**Kick-off: 2U rack server for eight graphics cards**

Customers who train machine-learning models pay for rack space by the unit and want more cards in each. We will build them a two-processor server, 2,000 a year. It is a mid-priced product: cost matters, but density sells it.

**It must take**
- eight fanless double-slot PCIe x16 cards, 267 x 111 mm, 40.64 mm per double slot, 300 W each
- two LGA2011-3 processors, 135 W, case limit 89 °C, with 24 DDR4 sockets
- eight 2.5-inch drives from the front, in our existing trays (bays 76 mm high, 17.3 mm apart)
- one low-profile x8 storage card
- at the rear, two SFP+ ports, a management RJ45, VGA, serial and two USB
- the CRPS supplies our customers stock: 73.5 x 40 x 265 mm, 2,000 W. Cords are 230 V, 10 A.

**Rack**
- 19-inch, 2U, with neighbours directly above and below (88.9 mm pitch)
- ears 482.6 mm wide, screws 465.1 mm apart, 450 mm between posts
- our keyholed slide rails, 1.2 mm thick. It must not run off them.
- at most 950 mm behind the front posts and 50 mm before them, cords excluded
- at most 35 kg with cards, for two people to lift
- a 100 N pull on any front grip

**Duty**
Full load day and night, room air 10 to 35 °C, drawn in at the front and blown out at the rear. A failed fan or supply may slow the server but not stop it.

**Service**
Supplies and fans should change without tools while it runs. Cards come out from above with the main board left in place. No finger may reach a turning blade, even after something has been taken off by hand.

**Shop**
We are a sheet-metal and electronics assembly firm. There is no money for dedicated press tools for case parts, and every mould must earn its place.

The designer's answer:

**Where do eight cards go?**

A card is 111 mm high and the case can be no more than 88.9 mm, so the cards lie flat. Two layers take 2 x 40.64 = 81.3 mm, which fills the height. That leaves four places for pairs. Four abreast need 4 x 111.15 = 444.6 mm, and a 448 mm body has 444 mm inside, before any socket. Four in line need 1,067 mm of depth. So I put two pairs in line down each side and keep the middle for everything else.

The middle is 187 mm wide between two lengthwise partitions. It must hold the main board and the supplies. Full load is 8 x 300 + 2 x 135 W, plus about 430 W for fans, memory, drives and losses: 3,100 W. That is 13.5 A at 230 V, too much for one cord, so two supplies share it at 6.7 A each before losses. A third, for full redundancy, would make 3 x 73.5 = 220 mm and doesn't fit.

I could stack the supplies beside the board. Then 187 - 73.5 - 70 mm for a processor's heat sink leaves 44 mm, or five memory sockets at 8.2 mm pitch, where each processor needs twelve. So the supplies lie side by side on the floor, and a 186 mm wide board sits on a tray above them at 41.5 mm. The drives take the front of the middle. The tray's rear wall carries the ports, and a small separate wall lifts out with the storage card.

**Air for 1,200 W a side**

Each side passage is 127 mm wide, so two 80 mm fans can't stand abreast. I put one at the front and one at the rear, in series, for pressure against the card fins. I estimate 31 to 37 l/s per side. At 37 l/s, 1,200 W warms the air by 1,200 / (0.037 x 1.15 x 1,005) = 28 K, plus a little from the fans. The rear cards therefore breathe air some 14 to 17 K above the room. Foam on the side walls closes the 6.9 mm beside the cards.

Two more fans blow through the middle. Half their height lies below the tray, so the tray's front edge folds down as an apron and turns that air up over the board. A notch in it passes leads and lets some air down to the power board and supplies. A clear polycarbonate shroud guides the rest through the heat sinks and past the memory. Metal so close above a live board would need insulating, and the shroud's walls and baffles come free in a mould.

The processors stand one behind the other. The front sink is finned over only part of its 70 mm width, leaving 25 mm for cool air to reach the rear one. Four springs press each sink down: 14.7 N/mm x 4.4 mm x 4 = 259 N.

**Getting a card out**

A card plugs sideways into its riser and sits 7.6 mm deep in the socket. Only 6.9 mm remains to the side wall, so it can't be unplugged in place. Each pair therefore lives in a steel cage with its riser. Two funnel slots find studs on the partition, one screw holds the cage down, and two straps lift it. The front cages are the rear ones turned end for end, so two cage patterns serve four places.

Eight x16 cards want 128 lanes and two processors give 80. Each riser shares one x16 link between its two cards through a switch chip.

**Sheet and rack**

The case is 1 mm galvanised steel: a U of floor and walls, stiffened by the partitions and by cross frames. Hung by its walls, I estimate 0.8 mm of floor sag. The body is 87.5 mm high, so 1.4 mm is free to the neighbour. Aluminium would sag about three times as much and touch. All screws and rivets in floor and lid are countersunk for the same reason.

Eight shoulder rivets take the rails. Over their heads the body measures 446 + 2 x 1.9 = 449.8 mm, as drawn just inside the posts. A stainless leaf in each wall has a tooth that stands out 5 mm and stops the server on its rails until a finger presses it in.

For the front pull, each bow handle is screwed through a 12 x 3 mm S355 bar behind the honeycomb grille. At 100 N the bar sees 812 Nmm over 11.25 mm³ beside its hole, or 72 MPa. The left handle stands 49.5 mm from the grille's screws, so each 15 mm fold sees 50 x 49.5 / 37.5 = 66 MPa. A pull at one end of the bow raises both by about two thirds, still below yield.

**Supplies and power**

A supply slides in with 0.35 mm of play a side. A steel stop takes its case 0.5 mm before the card edge would bottom. Upside down, its card edge hits that stop 11 mm short, where the latch can't catch. The two outputs join on a heavy-copper board, 3,100 / 12 = 258 A, with sixteen plugs, each to be fused: eight for cards, four for risers, three for the main board and one for the drives and four of the fans.

**Making it**

At 2,000 a year nearly all sheet parts are turret-punched or laser-cut and folded on a brake, with most threads in drawn collars. Holes too near a bend are countersunk afterwards in a jig. Grilles, ear plates and drive bezel are powder coated. Only two parts are moulded: the shroud, and the control housing on the right ear. Heat sinks are soldered fin stacks on copper; the small ones are sawn from one extruded profile. Fans, supplies, sockets, cards and screws are bought.

**Order of assembly**

1. Weld supply bay, rear panels, drive cage, cross frames and ears to the base. Lower the partitions in and rivet them.
2. Fit power board and backplane.
3. Populate the main board, screw it to its tray and lower the tray in. Add the storage card.
4. Fit the middle fans, then the shroud.
5. Lower in the four loaded cages.
6. Fit front fans with their grilles, ear plates and control housing.
7. Fit the covers, then rear fan boxes and supplies from behind.

Leads are plugged before the piece that hides them goes in.

**Check against the brief**

- Cards, processors, 24 memory sockets, drives, storage card and ports: all have their places. Data-lane routing and firmware are still to be done.
- Supplies and cords: the bays, 74.2 x 40.5 mm, take the supplies. Cords carry 6.7 A each at full load before losses; with one supply lost, the other draws up to 2,000 / 230 = 8.7 A. That stays within 10 A above 87% efficiency, which the supply's data sheet must show.
- Rack fit: met for the ears, 482.6 mm, and their screws, 465.1 mm apart. Not shown for the body, 449.8 mm over the rail studs: 0.2 mm is left, and ISO 2768-m lets a 446 mm width vary by 0.8 mm either way. The base must be narrowed, or its folded width gauged. Only the sprung catches stand wider and press in. The sag, and the catches' hold on the rails, are to be tested.
- Depth: met, 841 mm behind the posts and 34 mm before them.
- Mass: about 29.5 kg by estimate, under 35; to be weighed.
- 100 N pull: bars and folds hold by calculation; the sheet round each grille's inner tab is to be tested. The handles are for drawing out, not for carrying.
- Full load at 35 °C: to be tested. I estimate processor cases at 85 °C with drives fitted, only 4 K under the limit. The rear cards breathe air at about 50 °C, and the front ones take theirs from the bracket end; their maker must accept both.
- One fan stopped: a side falls to an estimated 22 to 30 l/s, so the cards must throttle; with a middle fan stopped, the processors must. One supply lost: 2,000 W remains, so again they throttle. Both depend on firmware; to be tested.
- Tool-free supplies: met, one at a time; above 2,000 W this too needs the throttling. The latch bites 1.15 mm with the supply centred, but 0.8 mm with it pushed across.
- Tool-free fans: missed for four of six. The rear ones come off by two thumbscrews each, and changing them under power is to be tested. The front ones need three screws undone with the server drawn out a little, and the middle ones need the lid off. A question to the buyer: may these four wait for a planned stop and a screwdriver? Plug-in carriers for them would mean laying out the front and the lid anew.
- Cards from above: met, with power off.
- Fingers: met at the rear grilles (4 mm slots, blades 9 mm behind; the 5 mm ones face the fan's fixed hub), at the front ones (5 mm holes, blades 17 mm behind, where 10 mm is enough), and at the inlet guard of a rear fan box, which is bared when the box is pulled off with its blades still running down. The blades start 7 mm behind the guard's face. A fingertip enters a 9 mm slot, as does the tapered tip of a standard 12 mm test finger, so the guard's slots are at most 3.7 mm wide. For slots up to 4 mm, ISO 13857 asks for 2 mm of distance. Eight arms stiffen the 1.5 mm rings between the slots. The price is flow: the rear grille leaves just over half of the fan's annulus open, and the guard two thirds. I estimate that the guard takes 60 Pa more than 9 mm slots would, of about 1,100 Pa that two fans give at 37 l/s. Flow goes with the root of pressure, so this costs 37 x 60 / 1,100 / 2 = 1 l/s a side, which the air figures above allow for. Missed at the middle fans once drive trays are pulled: the blades lie 54 mm behind the backplane's 8.5 mm slots, which call for 80 mm. Slots narrowed to 8 mm would need only 20 mm.
- Press tools and moulds: no dedicated press tools for the case's sheet metal, a simple knife die for the cages' film liners, an extrusion die for the small heat sinks, and two moulds. The housing's mould has yet to be weighed against a folded box. Cost: not costed; to be done before release.

**Still to change: backplane slots, the fit between the posts, and perhaps four fan mounts**

The model that follows still has the 8.5 mm slots, the 446 mm base and the four screwed-in fans. Release waits for the first two to be settled, for the tests and costing above, and for the buyer's answer on the fans; if that is no, their mounts must change first.

design.py (build123d, millimetres) builds the pieces and their assembly, and ends with product, the parts list, where each made piece names the folder of its shop programs. Its other words: bodies: what moves as one, the first standing still; joins: how the copies of a body hold; joints: a tree, each at 0 in the pose drawn; flexible: thin and springy; stops: copies that meet at the end of a range; springs: their two ends; cables: drawn only; order: each copy with the way it comes from, and how far; show: about six seconds of the product at work; bends: pressed aside as the other moves; part_of: the larger machine; yearly: how many are made in a year; spec: the ratings, loads, sizes and flows of such a product; tools: tool points with their payload. Part 1 of 4:

FILE: design.py
"""A 2U rack server for eight graphics cards. The rear panel stands at y = 0, the front at y = DEPTH."""
from itertools import pairwise
from math import cos, hypot, radians, sin

from build123d import *


ADD, CUT = Mode.ADD, Mode.SUBTRACT
UP, DOWN, RIGHT, LEFT, FORE, AFT = (0, 0, 1), (0, 0, -1), (1, 0, 0), (-1, 0, 0), (0, 1, 0), (0, -1, 0)
SIDES = (1, -1)
HOME = Location()


def at(x, y, z, way=UP):
    """A place whose z axis points the given way: out of a screw's head, along a stud."""
    return Plane((x, y, z), x_dir=FORE if way[0] else RIGHT, z_dir=way).location


def rolled(z):
    """Half a turn about the lengthwise line at height z: the same piece serves the other side."""
    return Location((0, 0, 2 * z), (0, 180, 0))


def turned(y):
    """Half a turn about the upright line at y."""
    return Location((0, 2 * y, 0), (0, 0, 180))


# ---- Case
WIDTH, DEPTH, HEIGHT = 448, 800, 87.5
T = 1  # sheet, and inside bend radius
BEND = 2 * T
LAP = 12  # welding flanges
SKIRT_X, SKIRT_Z = WIDTH / 2, 71.5
WALL_X = SKIRT_X - T
INSIDE_X = WALL_X - T
LID_Z = HEIGHT - T
WALL_END = DEPTH - 1.5
JOINT_Y, JOINT_GAP, COVER_X = 641, 0.5, SKIRT_X + 0.3  # the covers have play on the walls
LIP_Z = 83.5
PULL_X, PULL_ROOT, PULL_TIP, PULL_OUT = -3, 24, 14, 15
COVER_SCREW_X = 156
DIMPLE = dict(l=22, w=16, r=4, h=1)
DIMPLES = [at(s * COVER_SCREW_X, 575, LID_Z, DOWN) for s in SIDES]
VENT_D, VENT_PITCH, VENT_COUNT, VENT_X, VENT_Y = 3.3, (4.8, 4.5), (15, 3), 39, 652
PIN_D, PIN_Z, PIN_YS, PIN_SLIDE = 4, 79, (240, 395, 580), 8
COVER_PINS = [at(s * COVER_X, y, PIN_Z, (s, 0, 0)) for s in SIDES for y in PIN_YS]
STUD_D, STUD_NECK = 4, 5.5
RAIL_STUD = dict(neck=1.3, head=0.6)  # takes a keyholed rail of 1.2 x 44, and stays within the 450 between a rack's posts
RAIL_STUDS = [at(s * WALL_X, 100 + 200 * i, 40, (s, 0, 0)) for s in SIDES for i in range(4)]
CATCH_T, CATCH_Y, CATCH_Z, CATCH_X, CATCH_L = 0.8, (522, 536), 62, 228, 90
CATCHES = [HOME, rolled(CATCH_Z)]
REAR_SCREWS = [at(x, 9, HEIGHT) for x in (COVER_SCREW_X, -COVER_SCREW_X, 28)]
LEDGE_SCREWS = [at(x, 636, HEIGHT) for x in (COVER_SCREW_X, -COVER_SCREW_X, 0)]
FRONT_SCREW_X, FRONT_SCREW_Y = (147.5, -147.5, 0), 793
FRONT_SCREWS = [at(x, FRONT_SCREW_Y, HEIGHT) for x in FRONT_SCREW_X]
SKIRT_SCREWS = [at(s * COVER_X, 660, PIN_Z, (s, 0, 0)) for s in SIDES]
SEAM_SPRING_W, PANEL_SPRING_XS, PORT_SPRING_XS, CARD_SPRING_XS = 5, (120, 143, 168, 191), (21, 77), (-21, -31, -48, -58)

# ---- Fasteners
M3, M3_CLEAR, COLLAR_H = 3, 3.4, 1
SINK_D, SINK_HOLE = 5, 3.6  # undercut countersunk M3 heads, and rivets
RIVET_D = 3
STANDOFF_D, CLINCH = 4.2, 0.09  # clinched parts are drawn as plain shanks, this much over their holes
FAN_SCREW_D, FAN_SCREW_HEAD, FAN_SCREW_HOLE = 4.8, 6.5, 5.2

# ---- Fans: 80 mm, holes on the standard 71.5 square
FAN, FAN_DEEP, FAN_HOLES, FAN_BORE = 80, 38, 71.5, 76
AXIS_Z = 42.2  # of the middle fans and of the card stacks
BOX_X, BOX_Z, BOX_W, BOX_H, BOX_OUT = 155, 41.7, 101, 82.4, 41
RINGS, OUTER_RING, OUTER_RISE, SPOKE = [(13.5, 18.5), (20.5, 24), (26.5, 30), (33, 37)], (41, 45), 56, 2
THUMB_X, THUMB_Z, FERRULE_D, THUMB_REACH = 58, 28.5, 5.5, 3.5
BOXES = [Pos(s * BOX_X, 0, BOX_Z) for s in SIDES]
BOX_SIDES = [HOME, rolled(0)]
BOX_RIVETS = [at(s * (BOX_W / 2 - 5.5), -20, v * BOX_H / 2, (0, 0, v)) for v in SIDES for s in SIDES]
BOX_SCREWS = [at(s * FAN_HOLES / 2, -BOX_OUT, s * FAN_HOLES / 2, AFT) for s in SIDES]
THUMB = at(THUMB_X, -T, THUMB_Z, AFT)
THUMBS = [box * side * THUMB for box in BOXES for side in BOX_SIDES]
TONGUE_Z, TONGUE_W, TONGUE_L = -8, 7, 12
GUARDS, GUARD_RINGS = [box * side for box, side in zip(BOXES, BOX_SIDES)], [(19, 22.6), (24.1, 27.7), (29.2, 32.8), (34.3, FAN_BORE / 2)]
GUARD_SCREWS = [at(s * FAN_HOLES / 2, -T, -s * FAN_HOLES / 2, FORE) for s in SIDES]
FAN_PLUG_X, FAN_PLUG_Z, FAN_PLUG, FAN_SOCKET, FAN_PLUG_EARS = -44.5, -14, (6, 7), (8.4, 9.4), 19
PLUG_RIVETS, SOCKET_RIVETS = ([at(FAN_PLUG_X, y, FAN_PLUG_Z + v * FAN_PLUG_EARS / 2, way) for v in SIDES] for y, way in ((-T, FORE), (0, AFT)))
MID_FAN_X, MID_FAN_Y = 41, 600
FAN_WALLS = [HOME, turned(MID_FAN_Y)]
FAN_WALL_Y = MID_FAN_Y - FAN_DEEP / 2 - T
FAN_WALL_SCREWS = [at(s * MID_FAN_X + v * FAN_HOLES / 2, FAN_WALL_Y, AXIS_Z + FAN_HOLES / 2, AFT) for s in SIDES for v in SIDES]
FAN_WALL_X, FAN_DAM_T, LEAD_SLOT = MID_FAN_X + 42, 15, (8, 12, 72)  # the slot for leads: width, height and middle

# ---- Front
FRONT_Z = 43.5  # middle of the front
HALVES = [HOME, rolled(FRONT_Z)]
EAR_T, EAR_X, RACK_X, RACK_ZS = 1.5, 482.6 / 2, 465.1 / 2, (21.5, 66)  # rack 19, 2U
EAR_FACE = DEPTH + 2 * EAR_T
EAR_FERRULE_D, RACK_KNOB_D, RACK_REACH = 8, 13, 8  # a rack screw goes through post and cage nut
EAR_THUMBS = [at(s * RACK_X, EAR_FACE, RACK_ZS[0], FORE) for s in SIDES]
EAR_SCREWS = [at(s * RACK_X, EAR_FACE, RACK_ZS[1], FORE) for s in SIDES]
LEAD_Z = FRONT_Z + 9  # where the control lead enters
POD_X, POD_Z, POD_DEEP, POD_WALL = (217.5, EAR_X), (36, 87), 30, 1.6
POD_FACE = EAR_FACE + POD_DEEP
POD_BOARD_Y = POD_FACE - 8.5
POD_SCREWS = [at(229.5, EAR_FACE + 7, POD_Z[1]), at(POD_X[0], EAR_FACE + 7, 74, LEFT)]
POD_BOSSES = [(229.5, 80), (226, 43)]
LAMPS = [(236.5, 73 - 6 * i) for i in range(4)]
BUTTONS, RESET = [(227.5, 69), (227.5, 57.5)], (235.3, 48)
BUTTON_D, RESET_D, LAMP_D, BUTTON_TRAVEL = 6, 4, 3, 0.5
GRILLE_X, RECESS, TAB_X, TAB_H = (76.5, 220), 9, 90, 14
PASS_X, EAR_PLATE_X = POD_X[0] - 0.5, 222.2  # a front fan unit is drawn out past the control housing
HEX_AF, HEX_PITCH, HEX_FIRST, HEX_COUNT = 5, (5.5, 6.3), (83, 8.8), (25, 12)
HANDLE_X, HANDLE = {1: 187.5, -1: -197}, dict(span=50, out=28, d=8, radius=12, tap=4, deep=10)
HANDLE_Z, BAR_W, BAR_T = 45, 12, 3
HANDLE_SCREWS = [at(HANDLE_X[s], DEPTH - T - BAR_T, HANDLE_Z + v * HANDLE["span"] / 2, AFT) for s in SIDES for v in SIDES]
CHIN_SCREWS = [at(x, FRONT_SCREW_Y, 0, DOWN) for x in FRONT_SCREW_X]  # hold the lower folds of grilles and bezel
GRILLE_SCREW = at(82.5, DEPTH - RECESS, FRONT_Z, FORE)
PLATE_Y, FRONT_FAN_X = DEPTH - 11, 164
FRAME_Y, FRAME_LEAD_X = 734, 84
PLATE_SCREWS = [at(115.5, DEPTH, FRONT_Z + v * 22.5, FORE) for v in SIDES]
PLATE_FAN_SCREWS = [at(FRONT_FAN_X + s * FAN_HOLES / 2, PLATE_Y + T, FRONT_Z + v * FAN_HOLES / 2, FORE) for s in SIDES for v in SIDES]

BAY_PITCH, BAY_H, BAY_END = 17.3, 76, 667
BAY_X = 4 * BAY_PITCH  # the sides of the shelves guide the outer trays
SHELF_Z = FRONT_Z - BAY_H / 2
BAY_XS = [BAY_PITCH * (i - 3.5) for i in range(8)]
RIB_XS = [BAY_PITCH * (i - 3) for i in range(7)]
GUIDES = [(dict(l=l, w=2, h=2), [Location((x, y, SHELF_Z), (0, 0, 90)) for x in RIB_XS]) for l, y in ((52, 755), (40, 700))]
BACKPLANE_W, BACKPLANE_T, BACKPLANE_TAB_XS, BACKPLANE_TAB_Z = 143, 1.6, (-60, 0, 60), 12.5
DRIVE_OFFSET = (-4, -4.8)  # SFF-8223: a drive's plug lies off its middle
BACKPLANE_SCREWS = [at(x, BAY_END - BACKPLANE_T, BACKPLANE_TAB_Z, AFT) for x in BACKPLANE_TAB_XS]

# ---- Supplies: CRPS, 265 x 73.5 x 40
PSU_W, PSU_H, PSU_L, PSU_X, PSU_PLAY = 73.5, 40, 265, 40.5, 0.35
SUPPLIES = [Pos(s * PSU_X, 0, T) for s in (-1, 1)]
PSU_FAN, PSU_PIVOT = (-15.5, 20), (-15.5, -3, 21)
PSU_HANDLE_TILTS = (30, -55)
INLET_X, INLET_Z = 16.5, 22
LATCH_Z, LATCH_ROOT, LATCH_TOOTH, LATCH_SWING = (7, 19), 45, 7, 3
EDGE_W, EDGE_T, EDGE_L, EDGE_Z = 64, 1.6, 11, 8.5
DECK_Z = T + PSU_H + 0.5  # roof of the bays
BAY_WALL_X, DIVIDER_X = PSU_X + PSU_W / 2 + PSU_PLAY, PSU_X - PSU_W / 2 - PSU_PLAY
BAY_WALLS = [HOME, rolled((T + DECK_Z) / 2)]
BAY_RIVETS = [at(84, 0, (T + DECK_Z) / 2 + v * 11, AFT) for v in SIDES]
DIVIDER_GUIDE = dict(l=40, w=10, h=2 * DIVIDER_X - T)
DIVIDER_GUIDES = [at(T - DIVIDER_X, y, (T + DECK_Z) / 2, RIGHT) for y in (55, 135, 215)]
STOP_Z, DIVIDER_TIP_Z = 30.5, (31, 35)
PDB_Y, PDB_Z, PDB_T = (PSU_L + 1, 410), 4, 2
PDB_HOLES = [(s * 70, y) for s in SIDES for y in (292, 403)]

# ---- Rear panels and board tray
PORT_X = 84  # half the gap between the rear panels
POST_SCREW, POST_RIVET = at(214, 0, FRONT_Z - 24, AFT), at(214, 0, FRONT_Z - 13.5, AFT)
PORT_SCREWS = [at(x, 0, z, AFT) for x, z in ((89.5, 71.5), (95.5, 55), (-91, 56))]
PORT_PIN, TRAY_SLIDE = at(95.5, 0, 66, AFT), 3  # the tray slides off its pin, and lifts out
EARTH, EARTH_WASHER_T, EARTH_HOLE = at(-98.5, 0, 19.5, AFT), 0.5, 5.4
TRAY_X, TRAY_END = 93.5, 545
APRON_Y, APRON_Z = TRAY_END + BEND, 4  # the tray's front edge is folded down, and turns the middle fans' air into the shroud
APRON_NOTCH = at(-64, APRON_Y, APRON_Z, AFT) * Rot(0, 0, -90)  # half a lead window, open downward
TRAY_SCREWS = [at(s * 86, 536, DECK_Z + T) for s in SIDES]
TRAY_HANDLE, TRAY_HANDLE_AT = dict(span=32, out=21, d=5, radius=7.5, tap=3, deep=8), (21, T, 65)
TRAY_HANDLE_SCREWS = [at(TRAY_HANDLE_AT[0] + s * TRAY_HANDLE["span"] / 2, BEND, TRAY_HANDLE_AT[2], FORE) for s in SIDES]
SILL_X, SILL_Z = (-82, -8), 62
PORT_FINGER_XS, CARD_FINGER_XS, FINGER_Y = (38, 66), (-12, -39.5, -67), 8

# ---- Main board
BOARD_X, BOARD_Y, BOARD_T, BOARD_SLIDE = 93, (3, 519), 2, 18
BOARD_Z = DECK_Z + 4
TOP_Z = BOARD_Z + BOARD_T
BOARD_HOLES = [(88, 45), (8, 30), (87, 125), (85, 323), (-85, 323), (0, 340), (36, 511), (-36, 511), (86, 493), (-86, 493)]
FOOT_HOLES = [(-87, 45), (-87, 135)]
LINK_XS, LINK_Y, LINK = (48.5, 67), 323, (42, 8)  # MCIO x16 sockets for the risers' cables, under the board
CPU_YS, ILM = (404, 276), (56, 94)  # LGA2011-3, narrow frame
SOCKET_H, CPU_H, POST_H = 3.5, 4.5, 5.5
ILM_HOLES, ILM_HOLE, BACKPLATE_T = [(s * 23, v * 34.6) for s in SIDES for v in SIDES], 3.8, 2.2  # LGA2011-3
CLIP_Z, CLIP_T = 1.2, 0.7  # DIN 6799 4, over a sink screw's shoulder
SINK_Z, SINK_T, SINK_SIZE = TOP_Z + SOCKET_H + CPU_H, 3.8, (70, 108)
SINK_POSTS = [(s * ILM[0] / 2, v * ILM[1] / 2) for s in SIDES for v in SIDES]
SPRING = dict(wire=1.2, outer=7.8, active_coils=5, free_length=17.1, fitted_length=12.7)
FIN_T, FIN_PITCH, FIN_H, FIN_TIE = 0.3, 1.75, 21.5, 6
FIN_STACKS = {"copper long": (104, 19), "copper short": (82, 8), "aluminium long": (104, 26), "aluminium short": (82, 8)}
FIN_STARTS = (-34.9, -22, 22.35)
DIMM_XS, DIMM_YS = [44.9 + 8.2 * i for i in range(6)], (404, 242.5)
DIMM_L, DIMM_H, DIMM_T, DIMM_SEAT, DIMM_NOTCH = 133.35, 31.25, 1.4, 2, (13, 16.2)  # DDR4
FILLED = [(s * x, y) for y in DIMM_YS for s in SIDES for x in DIMM_XS[2::3]]
EMPTY = [(s * x, y) for y in DIMM_YS for s in SIDES for x in DIMM_XS if x not in DIMM_XS[2::3]]
BOARD_PADS = [(s * x, y + v * 36) for y in DIMM_YS for s in SIDES for x in (53, 82) for v in SIDES]  # under the memory
CHIP, CHIP_H = 25, 2.5
CHIPS = {"Network chip": (32, 82), "Chipset": (10, 134), "Management chip": (2, 184)}
COMB = dict(width=40, base=2, height=12.5, fin=1, count=11)
COMB_LONG, COMB_SHORT, PUSH_X, PUSH_HOLE = 40, 25, 15.6, 3.1  # push pins stand where the second fins are left out
DSUB_XS, DSUB_Z, DSUB_SCREWS = (-68, -34.5), TOP_Z + 6.3, 25  # shell size E
JACK_SCREWS = [at(x + s * DSUB_SCREWS / 2, T, DSUB_Z, AFT) for x in DSUB_XS for s in SIDES]
REAR_BUTTON_XS, REAR_BUTTON_Z = (-13.8, -3), TOP_Z + 4.3
SFP_XS, SFP_MOUTH, SFP_CAGE, SFP_WALL = (30.8, 45.4), -2.5, (14, 48.8, 8.95), 0.25  # SFP cage
STACK_X, STACK_W, STACK_H, USB_ZS = 68.5, 18.5, 32.5, (5.8, 14.8)
SHROUD_X, SHROUD_Y, SHROUD_Z, SHROUD_WALL = (92, 82), (197, 533, 570), 85, 1.8
SHROUD_DIP, SHROUD_GATE = 2, (SHROUD_Y[0] + SHROUD_Y[2]) / 2
SHROUD_TAB_YS, SHROUD_TAB = (215, 495), 10
CHANNEL_X, BAFFLE_Y, BAFFLE_GAP, RIB_T = 37.3, 482, 4, 1.6

# ---- PCI Express: cards 1.57 thick, double slots 40.64 apart
CARD_T, BRACKET_T, SLOT_PITCH = 1.57, 0.86, 40.64
SLOT_H, SLOT_W, SLOT_FLOOR, FINGER_START = 11, 7.5, 3.4, 45
X16, X8 = 84.3, 51.3  # length of the fingers
KEY_AT, KEY_W, KEY_NOTCH, KEY_DEEP, BRACKET_L, TIP_W = 12.15, 1.78, 1.9, 8.4, 120, 10.2
RISER_T = 1.57
LP_RISER_X, LP_Z, LP_Y = -73.4, 77.3, BEND + BRACKET_T
LP_FINGER_Y = LP_Y + FINGER_START + X8 / 2
LP_RISER_Z = TOP_Z + SLOT_FLOOR
LP_HOLES, LP_PLUG_XS = [(38, 68), (108, 68)], (-42, -20)
LP_BRACKET_X = LP_RISER_X - RISER_T - 5
LP_TAB_X, LP_TAB_Y = -3.5, -9
LP_RIVETS = [at(x, LP_Y + 7, LP_Z + CARD_T / 2) for x in (-53, -8)]
LP_SCREW = at(LP_TAB_X + BRACKET_T, LP_TAB_Y + 3.8, LP_Z - 6, RIGHT)

# ---- Card cages: the front ones are the rear ones turned about SEAM_Y
SEAM_Y, CAGE_X, CAGE_Y, CAGE_Z = 368, (95, 208), 14, 85.4
ENDS = [HOME, turned(SEAM_Y)]
CAGES = [(end, s) for s in SIDES for end in ENDS]
STACKS = [end * (HOME if s > 0 else rolled(AXIS_Z)) for end, s in CAGES]
WEB_START, WEB_END, TAB_FACE = 4.5, SEAM_Y - 30, 211
PAD, WINDOW, WINDOW_X = dict(l=89, w=54, r=3, h=1), dict(l=77, w=42, r=10), 156.5
WINDOW_YS = [95 + 74 * i for i in range(3)]
STRAP_YS, STRAP_SLOT_XS, STRAP_SLOT, STRAP_W, STRAP_T = (44, 295), (109.5, 184.5), (8, 18), 13, 0.6
FINGER_SPOTS = [(102.5, 112), (102.5, 316), (122.5, 21), (177, 21)]
CAGE_SCREW_X, CAGE_SCREW_Y = 184, SEAM_Y - 7
CAGE_TIE, CAGE_TIE_AT = dict(l=12, w=3, h=2), (105, 248)
CAGE_STUD, CAGE_STUD_YS, CAGE_STUD_Z = dict(neck=1.8, head=1), (60, 300), 14
TIP_NOTCH = (87.5, CAGE_X[0]), (9, 19)  # where the tips of the cards' brackets come down past board, tray and bay wall
LINER_T = 0.25
DUCT_END, DAM_Y, DAM_T, DAM_W = FRAME_Y + 1.5, 185, 10, 25
RISER_X, RISER_Y, RISER_H = CAGE_X[0] + 4, (25, 255), 81
RISER_FACE = RISER_X + RISER_T
GPU_L, GPU_H, GPU_T, GPU_BOARD = 266.7, 111.15, 39, 16
GPU_X, GPU_Y = RISER_FACE + SLOT_FLOOR, CAGE_Y + T + BRACKET_T
GPU_ZS = [AXIS_Z + v * SLOT_PITCH / 2 for v in SIDES]
GPU_FINGER_Y = GPU_Y + FINGER_START + X16 / 2
RISER_HOLES, SWITCH_Y = [(GPU_FINGER_Y + v * 23, z + GPU_BOARD - 7.5) for z in GPU_ZS for v in SIDES] + [(222, AXIS_Z)], 189
TIP_ZS = [z + v * SLOT_PITCH / 4 for z in GPU_ZS for v in SIDES]
TAIL_Y, TAIL_X, TAIL_HOLE, TAIL_PLAY, TAIL_PIN = GPU_Y + GPU_L, 162, 38, 0.6, 4
CARD_SCREWS = [at(TAB_FACE + BRACKET_T, 8.5, z, RIGHT) for z in GPU_ZS]
TAIL_SCREWS = [at(TAIL_X + TAIL_HOLE, TAIL_Y, z, FORE) for z in GPU_ZS]

# ---- Partitions between the three air tunnels: beams from the rear panel to the front frames, and guides for the cages
PARTITION_X, PARTITION_Y, PARTITION_Z = CAGE_X[0] - 0.3, (TIP_NOTCH[1][1], 2 * SEAM_Y - TIP_NOTCH[1][1]), 80
FOOT_X, PERCH_Y = BAY_WALL_X + 2.4, (558, 634)  # the middle fans hang on the perch, a flange at the top
FAN_EAR_SCREWS = [at(s * 88.3, FAN_WALL_Y - 5.3, CAGE_Z) for s in SIDES]
BAY_FLOOR_RIVETS, DRIVE_FLOOR_RIVETS = ([at(86, y, 0, DOWN) for y in ys] for ys in ((30, 190, SEAM_Y, 520), (676, 708)))
FLOOR_RIVETS = [at(s * p.position.X, p.position.Y, 0, DOWN) for s in SIDES for p in BAY_FLOOR_RIVETS + DRIVE_FLOOR_RIVETS]
CAGE_STUDS = [at(s * PARTITION_X, v, CAGE_STUD_Z, (s, 0, 0)) for s in SIDES for y in CAGE_STUD_YS for v in (y, 2 * SEAM_Y - y)]

# ---- Plugs of the harness, each in its own board's coordinates unless on the main board
MAIN_POWER, MAIN_FANS, MAIN_PANEL = [(-53, 507), (-75, 507), (78, 140)], [(s * 82, 29) for s in SIDES], (74, 509)

MAIN_STANDBY, PDB_STANDBY, MAIN_SPEED = (-18, 513), (-8, 290), (50, 512)
PDB_COLUMNS, PDB_ROWS = (54, 20), (312, 336, 360, 384)
LANE_Z, OVER_Z = 35, 77  # leads pass over the mated plugs of the power board and of the main board
PDB_PLUGS = [(s * x, y) for y in PDB_ROWS for s in SIDES for x in PDB_COLUMNS]
EDGE_ROW = BAY_H / 2 - 8.5
BACKPLANE_POWER, BACKPLANE_SAS = (-32, EDGE_ROW), [(-42, -EDGE_ROW), (-20, -EDGE_ROW)]
BACKPLANE_FANS, BACKPLANE_SPEED = [(49 - 12 * i, -EDGE_ROW) for i in range(4)], (48, EDGE_ROW)

RISER_POWER, RISER_LINK = (RISER_Y[1] - 9, AXIS_Z + 18), (RISER_Y[1] - 6, AXIS_Z - 18)  # right-angle, to clear the cards
PANEL_PLUG = (-226, 63)
LEAD_WINDOW, NOTCH = dict(l=50, w=26, r=6), dict(l=19, w=13, r=3)  # a notch is half of such an opening
LEAD_NOTCH = (TRAY_X - NOTCH["l"] / 2, TRAY_X), (150, 150 + NOTCH["w"])  # where the rear power lead comes up past the tray
PLUG_H, HEADER_H, IDC_H, SPEED_H, LINK_H, SAS_H = 12.8, 8, 9, 4, 7, 9  # of the sockets over their boards


# ---- Features
def plane(axis, place):
    """A sketch plane across an axis. Its coordinates are the other two, in the order x, y, z."""
    return {"x": Plane.YZ.offset(place), "y": Plane.XZ.offset(-place), "z": Plane.XY.offset(place)}[axis]


def block(x, y, z, mode=ADD):
    """A box between two limits on each axis."""
    with Locations(tuple(sum(limits) / 2 for limits in (x, y, z))):
        Box(*(abs(b - a) for a, b in (x, y, z)), mode=mode)


def about(middle, size):
    return middle - size / 2, middle + size / 2


def rods(places, d, span, mode=ADD):
    """A cylinder at each place, between two limits on its z axis."""
    with Locations(*places), Locations((0, 0, sum(span) / 2)):
        Cylinder(d / 2, abs(span[1] - span[0]), mode=mode)


def fold(axis, path, span, t=T):
    """Sheet bent square at each corner of a path, which has the metal on its left."""
    points = [Vector(p) for p in path]
    lefts = [Vector(a.Y - b.Y, b.X - a.X).normalized() * t for a, b in pairwise(points)]
    others = [p + n for p, n in zip(points, [lefts[0], *(a + b for a, b in pairwise(lefts)), lefts[-1]])]
    with BuildSketch(plane(axis, span[0])) as section:
        Polygon(*points, *others[::-1], align=None)
        for p, q, (a, b) in zip(points[1:], others[1:], pairwise(lefts)):
            for corner, radius in zip((p, q) if a.cross(b).Z > 0 else (q, p), (2 * t, t)):
                fillet(section.vertices().sort_by_distance(corner)[0], radius)
    extrude(section.sketch, span[1] - span[0], dir=dict(x=RIGHT, y=FORE, z=UP)[axis])


def pierce(depth=2 * T):
    """Cuts the last sketch through the sheet that it lies on."""
    extrude(amount=depth, both=True, mode=CUT)


def holes(places, d, under=0, t=T):
    """A hole in the sheet that begins `under` below each place."""
    rods(places, d, (-under, -under - t), CUT)


def countersinks(places, d=SINK_D, hole=SINK_HOLE, t=T):
    with Locations(*places):
        CounterSinkHole(hole / 2, d / 2, t, 90)


def collars(places, under=T):
    """A drawn collar, tapped M3, in the sheet that begins `under` below each place."""
    rods(places, M3 + T, (-under - T, -under - T - COLLAR_H))
    holes(places, M3, under, T + COLLAR_H)


def embosses(places, l, w, r, h):
    for depth, mode in ((0, ADD), (T, CUT)):
        for place in places:
            with BuildSketch(Plane(place).offset(-depth)) as root:
                RectangleRounded(l + 2 * h, w + 2 * h, r + h)
            extrude(root.sketch, h, taper=45, mode=mode)


def bridges(places, l, w, h):
    for depth, mode in ((0, ADD), (T, CUT)):
        with BuildSketch(*[Plane(place * Pos(0, 0, -depth) * Rot(90, 0, 0)) for place in places]) as ramp:
            Trapezoid(l, h, 45, align=(Align.CENTER, Align.MIN))
        extrude(ramp.sketch, w / 2, both=True, mode=mode)


def seam_springs(spots, z, length, turn):
    """Tongues in a flange, each freed by a U-shaped cut. Drawn and punched flat, as the cover presses them"""
    with BuildSketch(plane("z", z)) as cuts, Locations(*[Location((x, y, 0), (0, 0, turn)) for x, y in spots]):
        Rectangle(length, SEAM_SPRING_W)
        with Locations((T, 0)):
            Rectangle(length, SEAM_SPRING_W - 2 * T, mode=CUT)
    extrude(cuts.sketch, -T, mode=CUT)


def cross_recess(top, size):
    with Locations((0, 0, top)):
        Box(size, size / 4, size / 2, mode=CUT)
        Box(size / 4, size, size / 2, mode=CUT)


def within(frames, places):
    """Each place in each frame."""
    return [frame * place for frame in frames for place in places]


def on_cages(spots, z):
    """Spots on the top of all four cages."""
    return [end * Pos(s * x, y, z) for end, s in CAGES for x, y in spots]


def on_half(side, places):
    """The places that lie on the right (1) or the left (-1)."""
    return [p for p in places if p.position.X * side > 0]


def push_pins(length):
    """Two opposite corners of a chip's heat sink, on top of its base."""
    return [Pos(s * PUSH_X, s * (4 - length / 2), COMB["base"]) for s in SIDES]


MAIN_COMBS = [Pos(x, y) for x, y in CHIPS.values()]
RISER_COMB = Location((SWITCH_Y, AXIS_Z, 0), (0, 0, 90))
MAIN_PUSH_PINS = within(MAIN_COMBS[:2], push_pins(COMB_LONG)) + within(MAIN_COMBS[2:], push_pins(COMB_SHORT))
RISER_PUSH_PINS = within([RISER_COMB], push_pins(COMB_LONG))


# ---- Case
def make_base():
    with BuildPart() as base:
        fold("y", [(-WALL_X, LID_Z - T), (-WALL_X, 0), (WALL_X, 0), (WALL_X, LID_Z - T)], (0, WALL_END))
        with BuildSketch(Plane.YZ):  # J slots for the cover's pins
            with Locations(*[(y - PIN_SLIDE / 2, PIN_Z) for y in PIN_YS]):
                Rectangle(PIN_SLIDE + PIN_D + 1, PIN_D + 1)
                with Locations((-PIN_SLIDE / 2, PIN_D)):
                    Rectangle(PIN_D + 1, 2 * PIN_D)
        pierce(WIDTH)
        block(about(0, WIDTH), (CATCH_Y[0] - T, CATCH_Y[1] + T), about(CATCH_Z, 5), CUT)
        block((INSIDE_X, WALL_X), (DEPTH - 6, DEPTH), about(LEAD_Z, 8), CUT)  # for the control lead
        holes(RAIL_STUDS, STUD_D)
        holes([at(x, y, T) for x, y in PDB_HOLES], STANDOFF_D)
        countersinks(CHIN_SCREWS + FLOOR_RIVETS)
        collars(SKIRT_SCREWS, COVER_X - WALL_X)
    return base.part


def make_rail_catch():
    """A leaf whose tooth stands out through the wall. It stops the server on its rails until a finger presses it in."""
    x, top = INSIDE_X - CATCH_T, CATCH_Z + CATCH_T / 2
    with BuildPart() as catch:
        fold("y", [(CATCH_X, top), (x, top), (x, top - 14)], CATCH_Y, CATCH_T)
        block((x, INSIDE_X), (CATCH_Y[1] - CATCH_L, CATCH_Y[1]), (top - 14, top - 3 * CATCH_T))
        with BuildSketch(plane("z", top)):
            Polygon((WALL_X + T, CATCH_Y[0]), (CATCH_X, CATCH_Y[0]), (CATCH_X, CATCH_Y[1] - 4), align=None)
        pierce()
    return catch.part


def skirted(x, span):
    fold("y", [(x, SKIRT_Z), (x, HEIGHT), (-x, HEIGHT), (-x, SKIRT_Z)], span)


def make_main_cover():
    with BuildPart() as cover:
        skirted(COVER_X, (T, JOINT_Y - JOINT_GAP))
        for s in SIDES:
            relief = PULL_X + s * PULL_ROOT / 2, PULL_X + s * (PULL_ROOT / 2 + 1.5)
            fold("x", [(LAP, HEIGHT), (-T, HEIGHT), (-T, LIP_Z)], (relief[1], s * INSIDE_X))
            block(relief, (0, BEND), (LID_Z, HEIGHT), CUT)
        with BuildSketch(plane("z", LID_Z)) as pull:
            with Locations((PULL_X, 0)):
                Polygon((-PULL_TIP / 2, -PULL_OUT), (PULL_TIP / 2, -PULL_OUT), (PULL_ROOT / 2, -T), (PULL_ROOT / 2, T),
                        (-PULL_ROOT / 2, T), (-PULL_ROOT / 2, -T), align=None)
            fillet(pull.vertices().group_by(Axis.Y)[0], 4)
        extrude(amount=T)
        embosses(DIMPLES, **DIMPLE)
        countersinks(REAR_SCREWS + LEDGE_SCREWS)
        holes(COVER_PINS, PIN_D)
    return cover.part


def make_front_cover():
    with BuildPart() as cover:
        skirted(COVER_X, (JOINT_Y, WALL_END))
        block((-GRILLE_X[1], GRILLE_X[1]), (WALL_END, DEPTH), (LID_Z, HEIGHT))
        with BuildSketch(plane("z", HEIGHT)), Locations((VENT_X, VENT_Y), (-VENT_X, VENT_Y)), GridLocations(*VENT_PITCH, *VENT_COUNT):
            Circle(VENT_D / 2)
        pierce()
        countersinks(FRONT_SCREWS + SKIRT_SCREWS)
    return cover.part


def make_cover_ledge():
    """Three tongues that carry the main cover."""
    with BuildPart() as ledge:
        with BuildSketch(plane("z", LID_Z - T)):
            with Locations((0, JOINT_Y + 12)):
                Rectangle(2 * CAGE_X[1], 24)
            for x, width in ((0, 152), (160, 60), (-160, 60)):
                with Locations((x, JOINT_Y)):
                    Rectangle(width, 22)
            with Locations((VENT_X, VENT_Y), (-VENT_X, VENT_Y)):
                Rectangle(VENT_PITCH[0] * VENT_COUNT[0], VENT_PITCH[1] * VENT_COUNT[1], mode=CUT)
        extrude(amount=T)
        collars(LEDGE_SCREWS)
    return ledge.part


def make_rear_panel(side):
    flanged = side * (BOX_X - 52), side * (BOX_X + 50)
    with BuildPart() as panel:
        fold("x", [(LAP + T, LID_Z), (0, LID_Z), (0, T), (LAP, T)], flanged)
        block((side * PORT_X, side * INSIDE_X), (0, T), (T + 2 * BEND, LID_Z - 2 * BEND))
        for x in ((side * PORT_X, flanged[0] - side * BEND), (flanged[1] + side * BEND, side * (INSIDE_X - T))):
            block(x, (0, T), (T, LID_Z - T))
        block((side * BAY_WALL_X, side * PORT_X), (0, T), (T, DECK_Z))
        with BuildSketch(plane("y", 0)):
            with Locations((side * BOX_X, BOX_Z)):
                add(fan_opening(69))
                with Locations(*[(s * (BOX_W - T) / 2, s * TONGUE_Z) for s in SIDES]):
                    Rectangle(T + 1, TONGUE_W + 1)
                with Locations((side * FAN_PLUG_X, side * FAN_PLUG_Z)):
                    Rectangle(*FAN_SOCKET)
            if side < 0:
                with Locations((-90, 21), (-88, 72)):
                    SlotOverall(17, 1.5, rotation=90)
                with Locations((-97, 10)):
                    Rectangle(8, 6)
        pierce()
        countersinks(on_half(side, within(BAY_WALLS, BAY_RIVETS) + within(HALVES, [POST_SCREW, POST_RIVET]) + PORT_SCREWS + within(GUARDS, SOCKET_RIVETS)))
        seam_springs([(side * x, 7) for x in PANEL_SPRING_XS], LID_Z, 15, 90 - 90 * side)
        collars(on_half(side, THUMBS + REAR_SCREWS[:2]))
        if side < 0:
            holes([EARTH], EARTH_HOLE)
        else:
            holes([PORT_PIN], PIN_D)
    return panel.part


def make_corner_post():
    with BuildPart() as post:
        fold("z", [(INSIDE_X - 13, T), (INSIDE_X, T), (INSIDE_X, 16)], (12, 37))
        collars([POST_SCREW])
        holes([POST_RIVET], RIVET_D + 0.1, T)
    return post.part


def latch_window(x, z):
    block(about(x, 3 * T), (LATCH_TOOTH - 0.8, LATCH_TOOTH + 9), z, CUT)


def make_bay_wall():
    """Side of the supply bays, and bearer of the board tray."""
    middle = (T + DECK_Z) / 2
    with BuildPart() as wall:
        fold("y", [(TRAY_X - T, DECK_Z), (BAY_WALL_X, DECK_Z), (BAY_WALL_X, T), (TRAY_X - T, T)], (T + BEND, TRAY_END))
        fold("z", [(BAY_WALL_X, LAP), (BAY_WALL_X, T), (BAY_WALL_X + LAP, T)], (T + BEND, DECK_Z - BEND))
        latch_window(BAY_WALL_X, about(middle, 28))
        with BuildSketch(plane("x", BAY_WALL_X)), Locations((SEAM_Y, middle)):
            RectangleRounded(*LEAD_WINDOW.values())
        pierce()
        block(*[(a - 2, b + 2 + TRAY_SLIDE) for a, b in LEAD_NOTCH], (DECK_Z - T, DECK_Z), CUT)
        block(TIP_NOTCH[0], (BEND, TIP_NOTCH[1][1]), (0, HEIGHT), CUT)
        holes(BAY_RIVETS, RIVET_D + 0.1, T)
        holes(BAY_FLOOR_RIVETS, RIVET_D + 0.1, 0, DECK_Z)
        collars([TRAY_SCREWS[0], BAY_WALLS[1] * TRAY_SCREWS[1]])
    return wall.part


def make_divider():
    with BuildPart() as divider:
        fold("y", [(DIVIDER_X, DECK_Z), (-DIVIDER_X, DECK_Z), (-DIVIDER_X, T), (DIVIDER_X, T)], (BEND, PSU_L))
        fold("z", [(-DIVIDER_X, LAP), (-DIVIDER_X, 0), (DIVIDER_X, 0)], (T + BEND, DECK_Z - BEND))
        latch_window(-DIVIDER_X, (T + LATCH_Z[0] - 0.75, T + LATCH_Z[1] + 0.75))
        bridges(DIVIDER_GUIDES, **DIVIDER_GUIDE)
        block((-DIVIDER_X, T - DIVIDER_X), (PSU_L, PSU_L + 3), DIVIDER_TIP_Z)  # stands in a notch of the supply stop
    return divider.part


def make_supply_stop():
    """Stops a supply's case. The card edge of one that is upside down meets it 11 short of home, where the latch can't catch."""
    with BuildPart() as stop:
        fold("x", [(PSU_L + LAP, DECK_Z), (PSU_L, DECK_Z), (PSU_L, STOP_Z)], about(0, 2 * (BAY_WALL_X - 2 * BEND)))
        fold("z", [(-BAY_WALL_X, PSU_L + LAP), (-BAY_WALL_X, PSU_L), (BAY_WALL_X, PSU_L), (BAY_WALL_X, PSU_L + LAP)], (24, DECK_Z - 2 * BEND))
        block(about(0, 2 * (BAY_WALL_X - 8)), about(PSU_L, 3 * T), (0, STOP_Z), CUT)
        block(about(T / 2 - DIVIDER_X, T + 0.3), about(PSU_L, 3 * T), (0, DIVIDER_TIP_Z[1] + 0.3), CUT)
    return stop.part


def make_partition(side):
    """Its foot is riveted to the floor through the flanges of bay wall and drive wall."""
    with BuildPart() as partition:
        fold("y", [(FOOT_X, 2 * T), (PARTITION_X, 2 * T), (PARTITION_X, PARTITION_Z)], PARTITION_Y)
        fold("y", [(PARTITION_X, PARTITION_Z - LAP), (PARTITION_X, CAGE_Z - T), (FAN_WALL_X + 0.5, CAGE_Z - T)], PERCH_Y)
        with BuildSketch(plane("x", PARTITION_X)), Locations((SEAM_Y, (T + DECK_Z) / 2)):
            RectangleRounded(*LEAD_WINDOW.values())
        pierce()
        holes(on_half(1, CAGE_STUDS), STUD_D)
        holes(on_half(1, FLOOR_RIVETS), RIVET_D + 0.1, 2 * T)
        holes(TRAY_SCREWS[:1], 6, DECK_Z - 2 * T)  # clears the bay wall's lower collar
        collars(on_half(1, within(FAN_WALLS, FAN_EAR_SCREWS)))
        if side < 0:
            mirror(about=Plane.YZ, mode=Mode.REPLACE)
    return partition.part


def make_bulkhead():
    y, x = SEAM_Y - 14, (124, INSIDE_X - 2 * BEND)
    with BuildPart() as bulkhead:
        fold("x", [(SEAM_Y + 13, CAGE_Z - T), (y, CAGE_Z - T), (y, T), (y + LAP, T)], x)
        fold("z", [(INSIDE_X - LAP, y), (INSIDE_X, y), (INSIDE_X, y + LAP)], (T + 2 * BEND, CAGE_Z - T - 2 * BEND))
        with BuildSketch(plane("y", y)), Locations((sum(x) / 2 + T, CAGE_Z / 2)):
            RectangleRounded(84, 70, 8)
        pierce()
        collars([at(CAGE_SCREW_X, y, CAGE_Z) for y in (CAGE_SCREW_Y, 2 * SEAM_Y - CAGE_SCREW_Y)])
    return bulkhead.part


def make_front_frame():
    """With the drive cage between them, the two frames are a beam from wall to wall."""
    x, y, top = (BAY_X + T, INSIDE_X), FRAME_Y + LAP, 2 * FRONT_Z - T
    with BuildPart() as frame:
        fold("x", [(y, top), (FRAME_Y, top), (FRAME_Y, T), (y, T)], (CAGE_X[0] - 3, INSIDE_X - 2 * BEND))
        fold("z", [(x[0], y), (x[0], FRAME_Y), (x[1], FRAME_Y), (x[1], y)], (T + 2 * BEND, top - 2 * BEND))
        with BuildSketch(plane("y", FRAME_Y)):
            with Locations(((CAGE_X[0] + PASS_X) / 2, FRONT_Z)):
                RectangleRounded(110, 71, 6)
            with Locations((FRAME_LEAD_X, FRONT_Z)):
                RectangleRounded(*NOTCH.values(), rotation=90)
        pierce()
    return frame.part


# ---- Board tray
def d_shape(width, height):
    """The outline of a D-sub shell, wide side up."""
    with BuildSketch() as shape:
        Trapezoid(width + 0.7, height, 80, rotation=180)
        fillet(shape.vertices(), height / 4)
    return shape.sketch

def make_tray():
    with BuildPart() as tray:
        for z, x in ((LID_Z, (0, PORT_FINGER_XS[0] - 6)), (CAGE_Z, (PORT_FINGER_XS[0] - 4, PORT_X))):
            fold("x", [(LAP + T, z), (T, z), (T, DECK_Z + LAP)], x)
        fold("x", [(T, SILL_Z - 0.4), (T, DECK_Z), (APRON_Y, DECK_Z), (APRON_Y, APRON_Z)], (-TRAY_X, TRAY_X))
        block((LP_TAB_X + 1.5, TRAY_X + 6.5), (T, BEND), (DECK_Z + 7, CAGE_Z - 2 * BEND))
        block((-TRAY_X - T, 0), (T, BEND), (DECK_Z + 7, SILL_Z - 0.4))
        block((LP_TAB_X - 0.5, LP_TAB_X + 1.5), (T, BEND), (SILL_Z - 2, SILL_Z), CUT)  # for the tab of the card's bracket
        with BuildSketch(plane("y", T)):
            with Locations(*[(x, DSUB_Z) for x in DSUB_XS]):
                add(d_shape(18.4, 9.6))
            with Locations(*[(x, REAR_BUTTON_Z) for x in REAR_BUTTON_XS]):
                Circle(2.5)
            with Locations((sum(SFP_XS) / 2, TOP_Z + SFP_WALL + SFP_CAGE[2] / 2)):
                Rectangle(30.1, 10.6)
            with Locations((STACK_X, TOP_Z + STACK_H / 2)):
                Rectangle(STACK_W + 1, STACK_H + 1)
            with Locations((21, 75.5), (45.5, 75.5)):  # vents of the blanks for a mezzanine card, punched in the wall itself
                with GridLocations(6, 3.8, 3, 2):
                    Rectangle(4.2, 2.4)
                with Locations((0, -5.3)):
                    Rectangle(19, 1.5)
            with Locations((4.5, 74.5)), GridLocations(4, 4.6, 2, 2):
                Rectangle(2.6, 3.2)
        pierce(T)
        with BuildSketch(plane("z", DECK_Z)):
            with Locations(*[(s * sum(LINK_XS) / 2, LINK_Y + BOARD_SLIDE / 2) for s in SIDES]):
                RectangleRounded(32, LINK[0] + BOARD_SLIDE + 4, 2)
            with Locations((0, TRAY_END - 13)):  # a grip for the fingers
                SlotOverall(64, 16)
        pierce()
        with BuildSketch(APRON_NOTCH):
            RectangleRounded(*LEAD_WINDOW.values())
        pierce()
        block(*LEAD_NOTCH, (DECK_Z, DECK_Z + T), CUT)
        for s in SIDES:
            block([s * x for x in TIP_NOTCH[0]], TIP_NOTCH[1], (DECK_Z, DECK_Z + T), CUT)
        for x, z in zip(PORT_SPRING_XS, (LID_Z, CAGE_Z)):
            seam_springs([(x, FINGER_Y)], z, 6, 90)
        holes(JACK_SCREWS, M3 + 0.6)
        holes(TRAY_HANDLE_SCREWS, M3_CLEAR)
        holes([PORT_PIN], PIN_D + 0.6, T)
        holes([at(x, y, DECK_Z + T) for x, y in BOARD_HOLES + FOOT_HOLES], STANDOFF_D)
        countersinks(TRAY_SCREWS)
        collars(PORT_SCREWS + REAR_SCREWS[2:])
    return tray.part


def make_card_wall():
    """The rear wall at the storage card. It lifts out with the card and its riser."""
    z = about(LP_SCREW.position.Z, 12)
    with BuildPart() as wall:
        fold("x", [(LAP + T, CAGE_Z), (T, CAGE_Z), (T, z[0])], (-PORT_X, SILL_X[1]))
        fold("x", [(-4, SILL_Z), (BEND, SILL_Z), (BEND, z[1])], SILL_X)
        fold("z", [(LP_TAB_X, LP_TAB_Y), (LP_TAB_X, BEND), (SILL_X[1] - T, BEND)], z)
        block((-TRAY_X, SILL_X[1]), (T, BEND), (z[0], CAGE_Z - 2 * BEND))
        with BuildSketch(plane("y", T)):
            for x, width in ((-41.5, 60), (-79, 6)):
                with Locations((x, 72.2)):
                    Rectangle(width, 11)
        pierce(T)
        seam_springs([(x, FINGER_Y) for x in CARD_SPRING_XS], CAGE_Z, 6, 90)
        collars([LP_SCREW], BRACKET_T)
    return wall.part


def make_bow(span, out, d, radius, tap, deep):
    """A bow handle of rod, tapped at both ends. Its feet stand on z = 0."""
    with BuildPart() as bow:
        with BuildLine(Plane.XZ):
            FilletPolyline((-span / 2, 0), (-span / 2, out), (span / 2, out), (span / 2, 0), radius=radius)
        with BuildSketch(), Locations((-span / 2, 0)):
            Circle(d / 2)
        sweep()
        rods([Pos(s * span / 2, 0) for s in SIDES], tap, (0, deep), CUT)
    return bow.part


def make_riser_bracket():
    with BuildPart() as bracket:
        fold("y", [(-BOARD_X + 0.5, TOP_Z), (LP_BRACKET_X + T, TOP_Z), (LP_BRACKET_X + T, LP_Z)], (38, 150))
        fold("y", [(LP_BRACKET_X + T, SILL_Z), (LP_BRACKET_X + T, CAGE_Z - 2 * T), (-70, CAGE_Z - 2 * T)], (2 * BEND, 150))
        holes([at(x, y, TOP_Z + T) for x, y in FOOT_HOLES], M3_CLEAR)
        holes([at(LP_BRACKET_X, y, z, LEFT) for y, z in LP_HOLES], STANDOFF_D)
    return bracket.part


# ---- Cooling
def make_fan_box():
    with BuildPart() as box:
        fold("x", [(0, BOX_H / 2), (-BOX_OUT, BOX_H / 2), (-BOX_OUT, -BOX_H / 2), (0, -BOX_H / 2)], about(0, BOX_W))
        with BuildSketch(plane("y", -BOX_OUT)):
            for inner, outer in RINGS[::-1]:
                Circle(outer)
                Circle(inner, mode=CUT)
            with PolarLocations(0, 4, angular_range=180):
                Rectangle(BOX_W, SPOKE, mode=CUT)
        pierce()
        with BuildSketch(plane("y", -BOX_OUT)):
            Circle(OUTER_RING[1])
            Circle(OUTER_RING[0], mode=CUT)
            Rectangle(BOX_W, SPOKE, mode=CUT)
            x, z = BOX_W * cos(radians(OUTER_RISE)), BOX_W * sin(radians(OUTER_RISE))
            with PolarLocations(0, 2):
                Polygon((0, 0), (x, z), (-x, z), align=None, mode=CUT)
        pierce()
        countersinks(BOX_SCREWS, FAN_SCREW_HEAD, FAN_SCREW_HOLE)
        countersinks(BOX_RIVETS)
    return box.part


def make_box_side():
    x, z = BOX_W / 2, BOX_H / 2 - T
    with BuildPart() as side:
        fold("y", [(x - 10, -z), (x, -z), (x, z), (x - 10, z)], (BEND - BOX_OUT, -2 * BEND))
        block((x - T, x), (T - BOX_OUT, -2 * BEND), (BEND - z + T, z - BEND - T))
        fold("z", [(THUMB_X + 6.5, 0), (x - T, 0), (x - T, -LAP)], about(THUMB_Z, 14))
        block((x - T, x), (-2 * BEND, 0), (BEND - z + T, THUMB_Z - 9))
        with BuildSketch(plane("x", x - T)), Locations((0, TONGUE_Z)):  # a pointed tongue that leads the plug
            half = [(0, TONGUE_W / 2), (TONGUE_L - 5, TONGUE_W / 2), (TONGUE_L, TONGUE_W / 2 - 2.5)]
            Polygon(*[(y, -v) for y, v in half], *half[::-1], align=None)
        extrude(amount=T)
        holes(BOX_RIVETS[::2], RIVET_D + 0.1, T)
        holes([THUMB], FERRULE_D)
    return side.part


def make_fan_guard():
    """Keeps fingers out of a fan box's inlet, and carries its plug."""
    with BuildPart() as guard:
        with BuildSketch(plane("y", -T)):
            for inner, outer in GUARD_RINGS[::-1]:
                Circle(outer)
                Circle(inner, mode=CUT)
            with PolarLocations(0, 4, 45, 180):
                Rectangle(BOX_W, SPOKE, mode=CUT)
            with Locations((FAN_PLUG_X, FAN_PLUG_Z)):
                Rectangle(FAN_PLUG[0] + 0.3, FAN_PLUG[1] + 0.3)
        openings = extrude(amount=T, mode=Mode.PRIVATE)
        block(about(0, BOX_W - 2 * T - 0.6), (-2 * T, -T), about(0, FAN))
        fillet(guard.edges().filter_by(Axis.Y), 2)
        add(openings, mode=CUT)
        countersinks(GUARD_SCREWS, FAN_SCREW_HEAD, FAN_SCREW_HOLE)
        countersinks(PLUG_RIVETS)
    return guard.part


def fan_opening(height):
    with BuildSketch() as opening:
        Circle(FAN_BORE / 2)
        Rectangle(FAN, height, mode=Mode.INTERSECT)
    return opening.sketch


def make_fan_wall():
    face = FAN_WALL_Y + T
    with BuildPart() as wall:
        fold("x", [(face - 9, 1.5), (face, 1.5), (face, AXIS_Z)], about(0, 2 * (FOOT_X - T)))
        fold("x", [(face, 5), (face, CAGE_Z), (face - 10, CAGE_Z)], about(0, 2 * FAN_WALL_X))
        block(about(0, 2 * TRAY_X), (face - 10, face - BEND - 0.6), (CAGE_Z - T, CAGE_Z))
        with BuildSketch(plane("y", face)), Locations((MID_FAN_X, AXIS_Z), (-MID_FAN_X, AXIS_Z)):
            add(fan_opening(72))
        pierce(T)
        with BuildSketch(plane("z", CAGE_Z)), Locations((0, face - 6.5)), GridLocations(34, 0, 5, 1):
            Rectangle(12, 2.5)
        pierce(T)
        countersinks(FAN_WALL_SCREWS, FAN_SCREW_HEAD, FAN_SCREW_HOLE)
        countersinks(FAN_EAR_SCREWS)
    return wall.part


def make_fan_plate():
    """Its flanges run back to the front frame, so that the fan's air goes through the cards"""
    with BuildPart() as plate:
        fold("z", [(PASS_X, DUCT_END), (PASS_X, PLATE_Y + T), (CAGE_X[0], PLATE_Y + T), (CAGE_X[0], DUCT_END)], about(FRONT_Z, 82))
        rods([at(FRONT_FAN_X, PLATE_Y, FRONT_Z, FORE)], FAN_BORE, (0, T), CUT)
        block(about(PASS_X, 3 * T), about(DUCT_END, LAP), about(LEAD_Z, 6), CUT)  # for the control lead
        block(about(CAGE_X[0], 3 * T), about(DUCT_END, NOTCH["l"]), about(FRONT_Z, NOTCH["w"]), CUT)
        countersinks(PLATE_FAN_SCREWS, FAN_SCREW_HEAD, FAN_SCREW_HOLE)
        holes(PLATE_SCREWS, STANDOFF_D, DEPTH - PLATE_Y - T)
    return plate.part


def hood(inset, overhang=0):
    """The shroud's outer form, or its inner one, with 1 degree of draft."""
    rear, step, front = SHROUD_Y[0] - overhang, SHROUD_Y[1] - inset, SHROUD_Y[2] + overhang
    with BuildPart() as form:
        for x in SHROUD_X:
            with BuildSketch(plane("y", rear)) as section:
                with Locations((0, TOP_Z)):
                    Trapezoid(2 * (x - inset), SHROUD_Z - inset - TOP_Z, 89, align=(Align.CENTER, Align.MIN))
                fillet(section.vertices().group_by(Axis.Y)[-1], 2.5 - inset)
            extrude(amount=rear - front)
            if x == max(SHROUD_X):
                split(bisect_by=Plane(at(0, step, TOP_Z, AFT) * Rot(1, 0, 0)))
        with BuildSketch(plane("z", SHROUD_Z - inset - SHROUD_DIP)):  # the roof dips over the heat sinks
            half = [(38, rear - 5), (38, 522), (52, 548), (52, front + 5)]
            Polygon(*[(x + inset, y) for x, y in half], *[(-x - inset, y) for x, y in half[::-1]], align=None)
        extrude(amount=3, mode=CUT)
    return form.part


def make_shroud():
    with BuildPart() as shroud:
        add(hood(0))
        add(hood(SHROUD_WALL, 10), mode=CUT)
        rods([Pos(0, SHROUD_GATE, SHROUD_Z)], 4.5, (-SHROUD_DIP, 0))  # stub of the sprue
        for s in SIDES:
            for i in range(1, 7):
                block((s * 39, s * 90.5), about(SHROUD_Y[0] + 48 * i, 1), (SHROUD_Z - 3, SHROUD_Z - 1))
            for y in SHROUD_TAB_YS:  # these stand in notches of the main board
                block((s * SHROUD_X[0], s * (SHROUD_X[0] - SHROUD_WALL)), about(y, SHROUD_TAB), (TOP_Z - BOARD_T - T, TOP_Z))
            # A wall beside the heat sinks and a baffle before the memory send most of the air through the fins
            for x, y, top, gap in ((about(CHANNEL_X, RIB_T), (SHROUD_Y[0], BAFFLE_Y + RIB_T / 2), SHROUD_Z - SHROUD_DIP, 1),
                                   ((CHANNEL_X, SHROUD_X[0] - 1.3), about(BAFFLE_Y, RIB_T), SHROUD_Z - SHROUD_WALL, BAFFLE_GAP)):
                with BuildSketch(plane("z", top)) as rib, Locations((s * sum(x) / 2, sum(y) / 2)):
                    Rectangle(x[1] - x[0], y[1] - y[0])
                extrude(rib.sketch, TOP_Z + gap - top, taper=0.5)
    return shroud.part


def make_sink_base():
    with BuildPart() as base:
        with BuildSketch():
            RectangleRounded(*SINK_SIZE, 3)
            with Locations(*SINK_POSTS):
                Circle(2.75, mode=CUT)
        extrude(amount=SINK_T)
    return base.part


def fin_flanges(length):
    """The stretches of a fin's edges that are folded over: its foot, and two ties on top."""
    return [(about(0, length), 0)] + [(about(s * 26, FIN_TIE), FIN_H) for s in SIDES]


def make_fins(length, count):
    with BuildPart() as fins:
        with Locations(*[(0, 0, FIN_PITCH * i) for i in range(count)]):
            Box(length, FIN_H, FIN_T, align=(Align.CENTER, Align.MIN, Align.MIN))
        for x, y in fin_flanges(length):
            block(x, (y, y - FIN_T if y else FIN_T), (0, FIN_PITCH * (count - 1)))
    return fins.part


def comb_section(width, base, height, fin, count):
    starts = [-width / 2 + (width - fin) / (count - 1) * i for i in range(count) if i not in (1, count - 2)]
    teeth = [p for x in starts for p in ((x, base), (x, height), (x + fin, height), (x + fin, base))]
    return [(width / 2, 0), (-width / 2, 0), *teeth[1:-1]][::-1]


def make_chip_sink(length):
    with BuildPart() as sink:
        with BuildSketch(Plane.XZ):
            Polygon(*comb_section(**COMB), align=None)
        extrude(amount=length / 2, both=True)
        holes(push_pins(length), PUSH_HOLE, 0, COMB["base"])
    return sink.part


def make_sink_spring():
    with BuildPart() as spring:
        rods([HOME], SPRING["outer"], (0, SPRING["fitted_length"]))
        rods([HOME], SPRING["outer"] - 2 * SPRING["wire"], (0, SPRING["fitted_length"]), CUT)
    return spring.part


# ---- Card cages
def cage_pads(side):
    return [at(side * WINDOW_X, y, CAGE_Z - T, DOWN) for y in WINDOW_YS]


def cage_tie(side):
    return at(side * CAGE_TIE_AT[0], CAGE_TIE_AT[1], CAGE_Z - T, DOWN) * Rot(0, 0, 90)
